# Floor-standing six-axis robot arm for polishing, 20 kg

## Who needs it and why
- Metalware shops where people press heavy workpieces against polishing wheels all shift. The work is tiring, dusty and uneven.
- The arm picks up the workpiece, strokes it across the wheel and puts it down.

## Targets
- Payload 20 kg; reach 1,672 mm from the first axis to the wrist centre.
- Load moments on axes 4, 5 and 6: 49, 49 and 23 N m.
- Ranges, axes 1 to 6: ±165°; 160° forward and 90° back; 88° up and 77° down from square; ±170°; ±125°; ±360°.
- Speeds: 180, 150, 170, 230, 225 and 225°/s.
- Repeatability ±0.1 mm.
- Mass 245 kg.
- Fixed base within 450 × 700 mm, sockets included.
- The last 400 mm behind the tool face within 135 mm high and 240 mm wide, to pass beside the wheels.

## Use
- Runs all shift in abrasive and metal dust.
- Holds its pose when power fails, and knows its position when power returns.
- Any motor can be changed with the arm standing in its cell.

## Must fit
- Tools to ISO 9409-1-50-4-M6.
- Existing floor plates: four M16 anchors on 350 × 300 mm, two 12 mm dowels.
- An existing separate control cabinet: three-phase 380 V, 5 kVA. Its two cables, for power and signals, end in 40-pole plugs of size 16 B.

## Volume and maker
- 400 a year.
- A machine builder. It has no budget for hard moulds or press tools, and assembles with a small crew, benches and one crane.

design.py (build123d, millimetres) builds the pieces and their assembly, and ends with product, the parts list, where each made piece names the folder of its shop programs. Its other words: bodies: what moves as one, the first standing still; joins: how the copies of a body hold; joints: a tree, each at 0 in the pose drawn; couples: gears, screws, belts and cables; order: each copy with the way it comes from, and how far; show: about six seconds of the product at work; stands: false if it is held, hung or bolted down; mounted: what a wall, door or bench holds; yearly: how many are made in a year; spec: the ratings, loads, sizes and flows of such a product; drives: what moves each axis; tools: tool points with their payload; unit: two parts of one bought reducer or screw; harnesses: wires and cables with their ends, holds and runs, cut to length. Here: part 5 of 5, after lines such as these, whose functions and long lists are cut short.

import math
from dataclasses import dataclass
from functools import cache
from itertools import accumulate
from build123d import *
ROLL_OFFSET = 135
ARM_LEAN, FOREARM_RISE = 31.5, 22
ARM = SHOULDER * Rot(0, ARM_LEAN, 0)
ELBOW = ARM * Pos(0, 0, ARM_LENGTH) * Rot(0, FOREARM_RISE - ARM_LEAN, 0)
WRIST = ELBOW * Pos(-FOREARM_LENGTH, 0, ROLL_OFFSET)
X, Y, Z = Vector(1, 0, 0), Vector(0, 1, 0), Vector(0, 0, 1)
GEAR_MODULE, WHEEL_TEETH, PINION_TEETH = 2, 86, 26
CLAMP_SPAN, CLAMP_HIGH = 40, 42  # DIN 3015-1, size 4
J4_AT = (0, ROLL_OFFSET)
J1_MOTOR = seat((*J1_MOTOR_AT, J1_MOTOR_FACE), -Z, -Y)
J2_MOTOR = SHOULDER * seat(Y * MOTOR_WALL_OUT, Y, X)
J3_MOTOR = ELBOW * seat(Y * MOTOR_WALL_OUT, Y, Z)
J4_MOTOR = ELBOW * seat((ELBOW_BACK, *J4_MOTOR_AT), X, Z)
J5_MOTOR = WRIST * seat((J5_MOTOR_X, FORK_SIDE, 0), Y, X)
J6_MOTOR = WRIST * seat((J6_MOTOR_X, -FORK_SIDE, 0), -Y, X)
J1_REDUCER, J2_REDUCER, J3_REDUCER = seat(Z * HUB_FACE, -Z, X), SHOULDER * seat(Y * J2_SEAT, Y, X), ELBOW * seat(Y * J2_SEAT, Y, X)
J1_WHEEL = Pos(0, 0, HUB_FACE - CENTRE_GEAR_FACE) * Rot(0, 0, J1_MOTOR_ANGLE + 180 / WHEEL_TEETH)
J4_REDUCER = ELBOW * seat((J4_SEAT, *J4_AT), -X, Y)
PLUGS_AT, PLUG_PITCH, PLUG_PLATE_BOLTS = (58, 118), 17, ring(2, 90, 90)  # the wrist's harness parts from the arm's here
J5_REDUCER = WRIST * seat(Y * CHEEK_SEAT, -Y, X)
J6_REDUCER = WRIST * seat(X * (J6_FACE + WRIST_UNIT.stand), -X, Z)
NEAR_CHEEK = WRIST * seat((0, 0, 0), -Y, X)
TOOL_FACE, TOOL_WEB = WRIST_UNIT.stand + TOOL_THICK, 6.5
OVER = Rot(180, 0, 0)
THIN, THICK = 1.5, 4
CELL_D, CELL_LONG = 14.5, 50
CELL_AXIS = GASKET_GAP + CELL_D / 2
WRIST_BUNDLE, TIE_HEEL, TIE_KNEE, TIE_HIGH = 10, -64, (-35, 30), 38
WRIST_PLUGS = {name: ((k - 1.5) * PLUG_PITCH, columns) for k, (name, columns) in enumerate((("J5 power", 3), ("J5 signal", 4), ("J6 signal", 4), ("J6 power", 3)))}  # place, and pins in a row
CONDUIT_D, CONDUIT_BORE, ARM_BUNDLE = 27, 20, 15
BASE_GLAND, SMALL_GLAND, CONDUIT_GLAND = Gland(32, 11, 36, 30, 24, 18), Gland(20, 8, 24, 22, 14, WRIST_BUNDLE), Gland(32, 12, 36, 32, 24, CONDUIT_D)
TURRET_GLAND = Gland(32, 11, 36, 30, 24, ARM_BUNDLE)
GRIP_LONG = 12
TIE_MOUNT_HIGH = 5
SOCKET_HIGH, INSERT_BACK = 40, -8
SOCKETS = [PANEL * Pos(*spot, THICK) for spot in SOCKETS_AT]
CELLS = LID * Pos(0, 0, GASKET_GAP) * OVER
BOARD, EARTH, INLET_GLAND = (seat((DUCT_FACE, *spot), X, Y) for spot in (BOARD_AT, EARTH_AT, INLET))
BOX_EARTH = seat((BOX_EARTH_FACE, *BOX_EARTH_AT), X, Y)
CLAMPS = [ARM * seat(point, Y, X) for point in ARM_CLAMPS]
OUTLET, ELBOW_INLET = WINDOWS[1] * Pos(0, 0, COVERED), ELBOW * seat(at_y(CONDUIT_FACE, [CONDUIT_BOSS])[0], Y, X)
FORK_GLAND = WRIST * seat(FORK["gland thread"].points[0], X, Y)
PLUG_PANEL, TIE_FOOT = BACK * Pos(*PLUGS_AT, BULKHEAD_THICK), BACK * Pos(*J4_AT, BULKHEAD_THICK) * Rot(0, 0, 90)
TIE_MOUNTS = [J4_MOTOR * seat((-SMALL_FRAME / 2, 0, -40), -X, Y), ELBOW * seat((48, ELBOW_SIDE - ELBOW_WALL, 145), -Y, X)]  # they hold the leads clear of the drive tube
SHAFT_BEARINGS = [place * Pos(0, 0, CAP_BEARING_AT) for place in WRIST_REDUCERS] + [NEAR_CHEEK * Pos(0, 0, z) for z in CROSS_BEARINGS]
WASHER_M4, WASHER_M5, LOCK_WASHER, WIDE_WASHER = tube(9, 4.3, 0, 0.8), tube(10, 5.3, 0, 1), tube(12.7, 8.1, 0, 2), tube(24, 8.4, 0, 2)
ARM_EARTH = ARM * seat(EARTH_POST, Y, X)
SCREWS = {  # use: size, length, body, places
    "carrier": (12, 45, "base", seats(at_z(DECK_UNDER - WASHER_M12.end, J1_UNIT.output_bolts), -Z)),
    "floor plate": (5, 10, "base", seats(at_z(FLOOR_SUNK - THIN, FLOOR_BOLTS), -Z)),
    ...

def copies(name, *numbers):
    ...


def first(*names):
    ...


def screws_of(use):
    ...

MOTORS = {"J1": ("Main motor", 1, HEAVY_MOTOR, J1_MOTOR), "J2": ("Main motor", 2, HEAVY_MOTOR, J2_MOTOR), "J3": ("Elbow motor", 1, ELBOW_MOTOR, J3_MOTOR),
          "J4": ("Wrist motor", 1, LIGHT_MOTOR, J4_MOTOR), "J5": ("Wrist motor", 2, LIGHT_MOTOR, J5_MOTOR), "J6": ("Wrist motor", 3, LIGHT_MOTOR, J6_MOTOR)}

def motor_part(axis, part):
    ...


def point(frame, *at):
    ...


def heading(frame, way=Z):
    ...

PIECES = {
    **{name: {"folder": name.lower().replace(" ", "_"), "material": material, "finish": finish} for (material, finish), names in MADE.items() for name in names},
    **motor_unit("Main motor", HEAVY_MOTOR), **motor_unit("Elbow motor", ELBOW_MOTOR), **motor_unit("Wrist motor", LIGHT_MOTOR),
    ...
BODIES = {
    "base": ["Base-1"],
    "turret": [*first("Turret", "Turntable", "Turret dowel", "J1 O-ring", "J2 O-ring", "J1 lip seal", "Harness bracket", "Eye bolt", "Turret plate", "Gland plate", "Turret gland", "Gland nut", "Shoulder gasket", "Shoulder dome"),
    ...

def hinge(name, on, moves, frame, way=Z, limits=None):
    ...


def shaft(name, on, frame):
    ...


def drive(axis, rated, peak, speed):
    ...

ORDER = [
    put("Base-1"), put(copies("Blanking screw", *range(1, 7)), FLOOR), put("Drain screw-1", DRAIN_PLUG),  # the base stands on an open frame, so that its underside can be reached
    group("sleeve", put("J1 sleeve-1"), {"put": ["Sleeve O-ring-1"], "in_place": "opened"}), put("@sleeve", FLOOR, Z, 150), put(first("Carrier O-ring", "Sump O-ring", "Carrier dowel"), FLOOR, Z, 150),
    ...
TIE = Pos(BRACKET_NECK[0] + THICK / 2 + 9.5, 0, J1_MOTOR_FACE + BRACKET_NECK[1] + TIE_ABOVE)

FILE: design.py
def motor_end(axis, part, socket):
    frame = MOTORS[axis][3]
    return {"on": motor_part(axis, part), "by": socket.plug, "at": point(frame, *socket.mouth), "out": heading(frame, X), "row": heading(frame),
            "keyed": "numbered sleeve, and a lead that reaches its own motor only"}


def motor_ends(axes):
    return {f"{axis} {name}": motor_end(axis, part, socket) for axis in axes for name, part, socket in (("motor", "brake", MOTORS[axis][2].power), ("encoder", "encoder", MOTORS[axis][2].signal))}


def panel_ends(way, other, step):
    """One half of each plug pair under the rear cover. With these parted, the forearm comes off, and a new J4 belt passes over the wrist's harness."""
    return {name: {"on": "Plug plate-1", "by": f"Micro-Fit 2x{pins}", "at": point(PLUG_PANEL, 0, v, THIN), "out": heading(PLUG_PANEL, way), "row": heading(PLUG_PANEL, X), "mates": f"{other}.{name}",
                   "keyed": "numbered sleeves", "after": step} for name, (v, pins) in WRIST_PLUGS.items()}


def earth_end(use, frame, out):
    return {"on": screws_of(use)[0], "by": "ring M5", "at": point(frame, 0, 0, WASHER_M5.end), "out": out, "row": heading(frame)}


def gland_hold(name, gland, frame):
    return {"by": name, "at": point(frame, 0, 0, gland.high - GRIP_LONG / 2), "along": heading(frame)}


def mount_hold(number, bundle):
    place = TIE_MOUNTS[number - 1]
    return {"tie": f"Tie mount-{number}", "at": point(place, 0, 0, TIE_MOUNT_HIGH + bundle / 2), "along": heading(place, X)}


def braided(*via):
    return {"via": list(via), "cover": "braid"}


def sleeved(*via):
    return {"via": list(via), "cover": "sleeve"}


def through(frame, *spots):
    return [point(frame, *spot) for spot in spots]


AMPS = dict(zip(MOTORS, (8, 8, 4.5, 1.4, 1.4, 1.4)))
ARM_AXES, WRIST_AXES = list(MOTORS)[:4], list(MOTORS)[4:]
CORES = [("5V", "red", 0.15), ("0V", "black", 0.15), ("DATA+", "white", 0.02), ("DATA-", "green", 0.02), ("VBAT", "orange", 0.001), ("GND", "violet", 0.001)]


def motor_wires(axis, start, end, before=0):
    size, brake = ("1.5 mm2", 0.9) if AMPS[axis] > 2 else ("0.5 mm2", 0.3)
    leads = [("U", size, "brown", AMPS[axis]), ("V", size, "black", AMPS[axis]), ("W", size, "grey", AMPS[axis]), ("PE", size, "green-yellow", 0), ("BRAKE+", "AWG24", "red", brake), ("BRAKE-", "AWG24", "blue", brake)]
    return [[f"{axis} {net}", f"{start}.{before + k}", f"{end}.{k}", f"{wire} flex PTFE 600 V {colour}", amps] for k, (net, wire, colour, amps) in enumerate(leads, 1)]


def encoder_cable(axis, start, end, before=0):
    return {"kind": "6x0.14 twisted-pair screened robot cable", "from": start, "to": end, "cores": [[f"{axis} {net}", str(before + k), str(k), colour, amps] for k, (net, colour, amps) in enumerate(CORES, 1)]}


def encoder_tails(number, axis):
    """In the box the cable's jacket ends: two pairs go on to the signal socket, and one to the battery board."""
    pins = [*(f"signal.{4 * number + k}" for k in (1, 2, 3, 4)), *(f"back-up.{2 * number + k}" for k in (1, 2))]
    return [[f"{net}>" * pin.startswith("back-up") + f"{axis} {net}", pin, f"jackets.{6 * number + k}", f"AWG26 PTFE 600 V {colour}", amps] for k, (pin, (net, colour, amps)) in enumerate(zip(pins, CORES), 1)]


def cell_leads(number, side):
    """Long enough to hold the lid clear of its window, and to change one cell while the other stays plugged."""
    return {"name": f"Cell {number} leads", "after": "Lid gasket-1",
            "ends": {"cell": {"on": f"Cell-{number}", "by": "lead", "at": point(CELLS, CELL_LONG / 2, side * CELL_D / 2, CELL_AXIS), "out": heading(CELLS, X), "row": heading(CELLS, Y), "pitch": 2},
                     "board": {"board": "Battery board-1", "ref": f"J{number}", "keyed": "either cell may take either socket"}},
            "runs": [["cell", 110, *through(CELLS, (36, side * 12, 16), (15, side * 20, 23), (-15, side * 12 - 7, 27)), "board"]],
            "wires": [[f"CELL{number}", "cell.1", "board.1", "AWG26 PTFE 600 V red", 0.001], ["GND", "cell.2", "board.2", "AWG26 PTFE 600 V black", 0.001]]}


HARNESSES = [cell_leads(1, -1), cell_leads(2, 1), {
    "name": "Arm", "after": screws_of("box earth")[0],
    "ends": {
        **{name: {"on": f"Socket housing-{k}", "drawn": f"Socket insert-{k}", "by": "heavy-duty 40", "amps": 16, "at": point(SOCKETS[k - 1], 0, 0, INSERT_BACK), "out": [-1, 0, 0], "row": [0, 0, 1],
                  "keyed": "coding pins"} for k, name in enumerate(("power", "signal"), 1)},
        "earth": earth_end("earth", EARTH, [0, 0, 1]), "box earth": earth_end("box earth", BOX_EARTH, [0, -0.6, 0.8]),
        "arm earth": earth_end("arm earth", ARM_EARTH, heading(ARM, Vector(2, 0, 5).normalized())),
        "back-up": {"board": "Battery board-1", "ref": "J3"},
        "jackets": {"by": "strip", "at": [275, 10, 46], "along": [0.85, 0.4, 0.35]},
        **motor_ends(ARM_AXES), **panel_ends(-Z, "Wrist", "Plug plate-1"),
    },

    "holds": {
        "inlet": {**gland_hold("Base gland-1", BASE_GLAND, INLET_GLAND), "after": "Base gland-1"},
        "turret": {"tie": "Harness bracket-1", "at": point(TIE), "along": [0, 0, 1]},
        "outlet": {**gland_hold("Turret gland-1", TURRET_GLAND, OUTLET), "after": "@gland plate"},
        **{name: {"by": by, "at": point(place, 0, 0, CLAMP_HIGH / 2), "along": heading(ARM), "after": by} for name, by, place in zip(("arm foot", "arm head"), first("Harness clamp", "Conduit clamp"), CLAMPS)},
        "arm branch": {"at": point(CLAMPS[0], 0, -50, CLAMP_HIGH / 2), "along": heading(ARM)},
        "elbow": {**gland_hold("Conduit gland-1", CONDUIT_GLAND, ELBOW_INLET), "after": "Conduit gland-1"},
        "branch": {"at": point(ELBOW, -20, 52, 160), "along": heading(ELBOW, Vector(1, -0.3, -0.2))},
        "J3 tie": {**mount_hold(1, 8), "after": "@bulkhead"}, "wall tie": mount_hold(2, WRIST_BUNDLE),
    },
    "runs": [
        sleeved("power", 155, [285, -30, 80], "inlet"), ["jackets", 47, "inlet"], sleeved("signal", 80, [300, 40, 75], "jackets"), sleeved("back-up", 135, [250, -15, 100], [290, 15, 80], "jackets"),
        ["power", 170, [290, -50, 50], [240, -50, 60], "earth"], ["power", 160, [295, -30, 100], [305, 20, 115], "box earth"],
        ["inlet", 670, [150, 0, 32], [50, 0, 22], [12, 0, 32], [0, 0, 65], [0, 0, 200], "turret"],
        braided("turret", 270, [8, -20, 525], [22, -45, 490], [33, -48, 370], "J1 motor"),
        braided("turret", 250, [20, -20, 528], [45, -42, 490], [53, -44, 410], "J1 encoder"),
        braided("turret", 265, [-20, -20, 528], [-55, -75, 495], [-95, -125, 455], "J2 motor"),
        braided("turret", 300, [-15, -25, 532], [-50, -95, 510], [-105, -165, 476], "J2 encoder"),
        braided("turret", 350, [-10, 30, 530], [-20, 62, 490], [-25, 55, 370], [-25, 95, 325], "outlet"),
        sleeved("outlet", 465, [-28, 195, 335], [-85, 205, 410], [-145, 205, 520], "arm foot"),
        sleeved("arm foot", 50, "arm branch", 415, "arm head"),
        ["arm branch", 135, *through(ARM, (16, 212, 226), (36, 204, 205), (37, 196, 160)), "arm earth"],
        {"via": ["arm head", 400, *through(ELBOW, (-8, 240, -40), (-26, 268, 40), (-42, 250, 130)), "elbow"], "cover": f"conduit {CONDUIT_BORE}"},
        braided("elbow", 110, *through(ELBOW, (-45, 100, 165)), "branch"),
        braided("branch", 205, *through(ELBOW, (50, 40, 120), (98, 5, 85)), "J3 tie"),
        braided("J3 tie", 90, *through(ELBOW, (85, -100, 80)), "J3 motor"),
        braided("J3 tie", 165, *through(ELBOW, (108, -95, 66), (85, -142, 62)), "J3 encoder"),
        braided("branch", 190, *through(ELBOW, (25, 20, 180), (45, -40, 182)), "J4 motor"),
        braided("branch", 195, *through(ELBOW, (15, 15, 185), (27, -45, 185)), "J4 encoder"),
        braided("branch", 79, "wall tie"),
        *(braided("wall tie", long, *through(ELBOW, (92, 70, 135 + v / 2)), name) for long, (name, (v, _)) in zip((115, 110, 105, 100), WRIST_PLUGS.items())),
    ],
    "wires": [["PE", "power.40", "earth.1", "2.5 mm2 600 V green-yellow"], ["PE", "power.39", "arm earth.1", "1.5 mm2 flex PTFE 600 V green-yellow"], ["PE", "power.38", "box earth.1", "2.5 mm2 600 V green-yellow"],
              *(wire for number, axis in enumerate(MOTORS) for wire in motor_wires(axis, "power", f"{axis} motor" if axis in ARM_AXES else f"{axis} power", 6 * number) + encoder_tails(number, axis))],
    "cables": [encoder_cable(axis, "jackets", f"{axis} encoder" if axis in ARM_AXES else f"{axis} signal", 6 * number) for number, axis in enumerate(MOTORS)],
}, {
    "name": "Wrist", "after": screws_of("J6 motor plate")[0],
    "ends": {**panel_ends(Z, "Arm", "Tie bracket-1"), **motor_ends(WRIST_AXES)},
    "holds": {"roll axis": {"tie": "Tie bracket-1", "at": point(TIE_FOOT, 0, 0, TIE_HIGH), "along": heading(TIE_FOOT), "after": "Tie bracket-1"},
              "fork": {**gland_hold("Wrist gland-1", SMALL_GLAND, FORK_GLAND), "after": "Wrist gland-1"}},
    "runs": [
        *(braided(name, 140 if v < 0 else 130, *through(ELBOW, (190, PLUGS_AT[0], PLUGS_AT[1] + v), (221, PLUGS_AT[0] / 2, (PLUGS_AT[1] + v + ROLL_OFFSET) / 2)), "roll axis") for name, (v, _) in WRIST_PLUGS.items()),
        ["roll axis", 598, *through(ELBOW, (170, *J4_AT), (-210, *J4_AT)), "fork"],
        braided("fork", 235, *through(WRIST, (310, 0, 0), (255, -20, -38), (185, -27, -40)), "J5 motor"),
        braided("fork", 240, *through(WRIST, (310, 0, 0), (255, -30, -38), (185, -45, -40)), "J5 encoder"),
        braided("fork", 145, *through(WRIST, (310, 0, 0), (255, 24, 22)), "J6 motor"),
        braided("fork", 155, *through(WRIST, (310, 0, 0), (255, 40, 22)), "J6 encoder"),
    ],
    "wires": [wire for axis in WRIST_AXES for wire in motor_wires(axis, f"{axis} power", f"{axis} motor")],
    "cables": [encoder_cable(axis, f"{axis} signal", f"{axis} encoder") for axis in WRIST_AXES],
}]


ELBOW_BEND = FOREARM_RISE - ARM_LEAN
product = {
    "name": "Six-axis industrial robot, 20 kg",
    "yearly": 400,
    "pieces": PIECES,
    "bodies": {name: members + [copy for use, row in SCREWS.items() if row[2] == name for copy in screws_of(use)] for name, members in BODIES.items()},
    "joins": [
        # The lip seals' rubber rims are sold 0.3 over the bore, and drawn at its size
        ["J1 lip seal-1", "Turntable-1", "press"], ["J4 lip seal-1", "Elbow housing-1", "press"], ["Trunnion lip seal-1", "Trunnion-1", "press"], *([f"Cap lip seal-{k}", f"Input cap-{k}", "press"] for k in (1, 2)),
        ["Roll sleeve-1", "Roll flange-1", "glue"], ["Cell pad-1", "Battery lid-1", "glue"], ["Hatch seal-1", "Turret-1", "glue"], ["J1 buffer sleeve-1", "J1 stop pin-1", "glue"],
        ["Tie mount-1", "Wrist motor stator-1", "glue"], ["Tie mount-2", "Elbow housing-1", "glue"], ["Sleeve bush-1", "Roll sleeve-1", "press"], *([stud, "Battery lid-1", "press"] for stud in copies("Stud", 1, 2)),
        # Dowels are m6 in H7, tapped in with retaining compound, and drawn at their nominal size
        ["Turret dowel-1", "Turntable-1", "press"], *([f"Dowel-{k}", host, "press"] for k, host in enumerate(first("Elbow housing", "Elbow housing", "Roll flange", "Wrist fork"), 1)),
        ["Flange dowel-1", "Wrist flexspline-2", "press"], *([f"Carrier dowel-{k}", host, "press"] for k, host in enumerate(first("Base", "J2 reducer carrier", "J3 reducer carrier"), 1)),
        # Five inner rings are pressed; all other bearing rings slide into place against shoulders, or float with their bearing
        ["Tube bearing inner ring-1", "Drive tube-1", "press"], ["Trunnion bearing inner ring-1", "Trunnion-1", "press"], ["Wheel bearing inner ring-1", "J1 wheel-1", "press"],
        ["Tip bearing inner ring-1", "J5 shaft-1", "press"], ["Tip bearing inner ring-2", "J6 shaft-1", "press"],
    ],
    "joints": [  # ranges are the controller's; J1 to J3 have hard stops 1 to 6 degrees beyond them
        hinge("J1", "base", "turret", J1_REDUCER, -Z, (-165, 165)),
        hinge("J2", "turret", "lower arm", J2_REDUCER, Z, (-160 - ARM_LEAN, 90 - ARM_LEAN)),
        hinge("J3", "lower arm", "elbow", J3_REDUCER, Z, (-77 - ELBOW_BEND, 88 - ELBOW_BEND)),
        hinge("J4", "elbow", "forearm", J4_REDUCER, Z, (-170, 170)),
        hinge("J5", "forearm", "wrist", NEAR_CHEEK, Z, (-125, 125)),
        hinge("J6", "wrist", "flange", J6_REDUCER, Z, (-360, 360)),
        shaft("J1 wheel", "turret", J1_WHEEL), shaft("J1 rotor", "turret", J1_MOTOR * OVER), shaft("J2 rotor", "turret", J2_MOTOR), shaft("J3 rotor", "elbow", J3_MOTOR),
        shaft("J4 input", "elbow", J4_REDUCER), shaft("J4 rotor", "elbow", J4_MOTOR * OVER), shaft("J5 input", "forearm", J5_REDUCER), shaft("J5 rotor", "forearm", J5_MOTOR * OVER),
        shaft("J6 input", "wrist", J6_REDUCER), shaft("cross shaft", "wrist", SHAFT_BEARINGS[2]), shaft("J6 rotor", "forearm", J6_MOTOR),
    ],
    "couples": [
        {"follows": "J1 wheel", "drive": "J1", "ratio": -36.75, "between": ["J1 reducer input-1", "J1 reducer carrier-1"], "unit": True},
        {"follows": "J1 rotor", "drive": "J1 wheel", "ratio": -WHEEL_TEETH / PINION_TEETH, "between": ["J1 pinion-1", "J1 wheel-1"]},
        {"follows": "J2 rotor", "drive": "J2", "ratio": 161, "between": ["J2 reducer input-1", "J2 reducer carrier-1"], "unit": True},
        {"follows": "J3 rotor", "drive": "J3", "ratio": -121, "between": ["J3 reducer input-1", "J3 reducer carrier-1"], "unit": True},
        {"follows": "J4 input", "drive": "J4", "ratio": -80, "between": ["J4 wave generator-1", "J4 flexspline-1"], "unit": True},
        {"follows": "J4 rotor", "drive": "J4 input", "between": ["Small pulley-1", "Large pulley-1"], "belt": "J4 belt-1"},
        {"follows": "J5 input", "drive": "J5", "ratio": -100, "between": ["Wrist wave generator-1", "Wrist flexspline-1"], "unit": True},
        {"follows": "J5 rotor", "drive": "J5 input", "between": ["Small pulley-2", "Small pulley-4"], "belt": "J5 belt-1"},
        {"follows": "J6 input", "drive": "J6", "ratio": -100, "between": ["Wrist wave generator-2", "Wrist flexspline-2"], "unit": True},
        {"follows": "cross shaft", "drive": "J6 input", "ratio": -1, "between": ["Mitre gear-1", "Mitre gear-2"]},
        # The cross shaft is also carried round by J5, so the J6 motor makes up one turn for each turn of J5; a couple has one driver only
        {"follows": "J6 rotor", "drive": "cross shaft", "between": ["Small pulley-3", "Small pulley-5"], "belt": "J6 belt-1"},
    ],
    # Each rating is within the reducer's own, and within motor torque x ratio x 0.8 (cycloidal) or 0.7 (strain wave)
    # With the full wrist load (49 N m, 1.25 kg m2) the controller takes 0.5 s to bring J5 to speed, which asks 60 of its 107 N m
    "drives": [drive("J1", 900, 2400, 180), drive("J2", 1078, 2695, 150), drive("J3", 412, 1029, 170), drive("J4", 85, 255, 230), drive("J5", 52, 107, 225), {**drive("J6", 52, 107, 225), "with": "J5"}],
    "tools": [{"on": "Tool flange-1", "at": point(J6_REDUCER, 0, 0, TOOL_FACE), "payload_kg": 20}],
    "harnesses": HARNESSES,
    "order": ORDER,
    "show": [
        {"move": {"J1": -50, "J2": -75, "J3": 5, "J5": 45}, "seconds": 1.2},
        {"move": {"J1": 15, "J2": -35, "J3": 10, "J4": 60, "J5": 20, "J6": -120}, "seconds": 1},
        {"move": {"J1": 60, "J2": -60, "J3": 20, "J4": 90, "J5": -60, "J6": -200}, "seconds": 1},
        {"move": {"J1": 25, "J2": -55, "J3": 0, "J4": -85, "J5": -30, "J6": 180}, "seconds": 2.6},
        {"move": {"J1": 0, "J2": 0, "J3": 0, "J4": 0, "J5": 0, "J6": 0}, "seconds": 1.3},
    ],
    "stands": False,
    "mounted": ["Base-1"],  # by four M16 anchors and two dowels, which belong to the site
    "spec": {"grams": 245000, "volts": 380, "watts": 5000,  # three-phase and 5 kVA, at the cabinet's inlet
             "mates": [["Tool flange-1", "PCD 50"]],
             "loads": [{"joint": axis, "newton_metres": moment} for axis, moment in (("J4", 49), ("J5", 49), ("J6", 23))]},
}
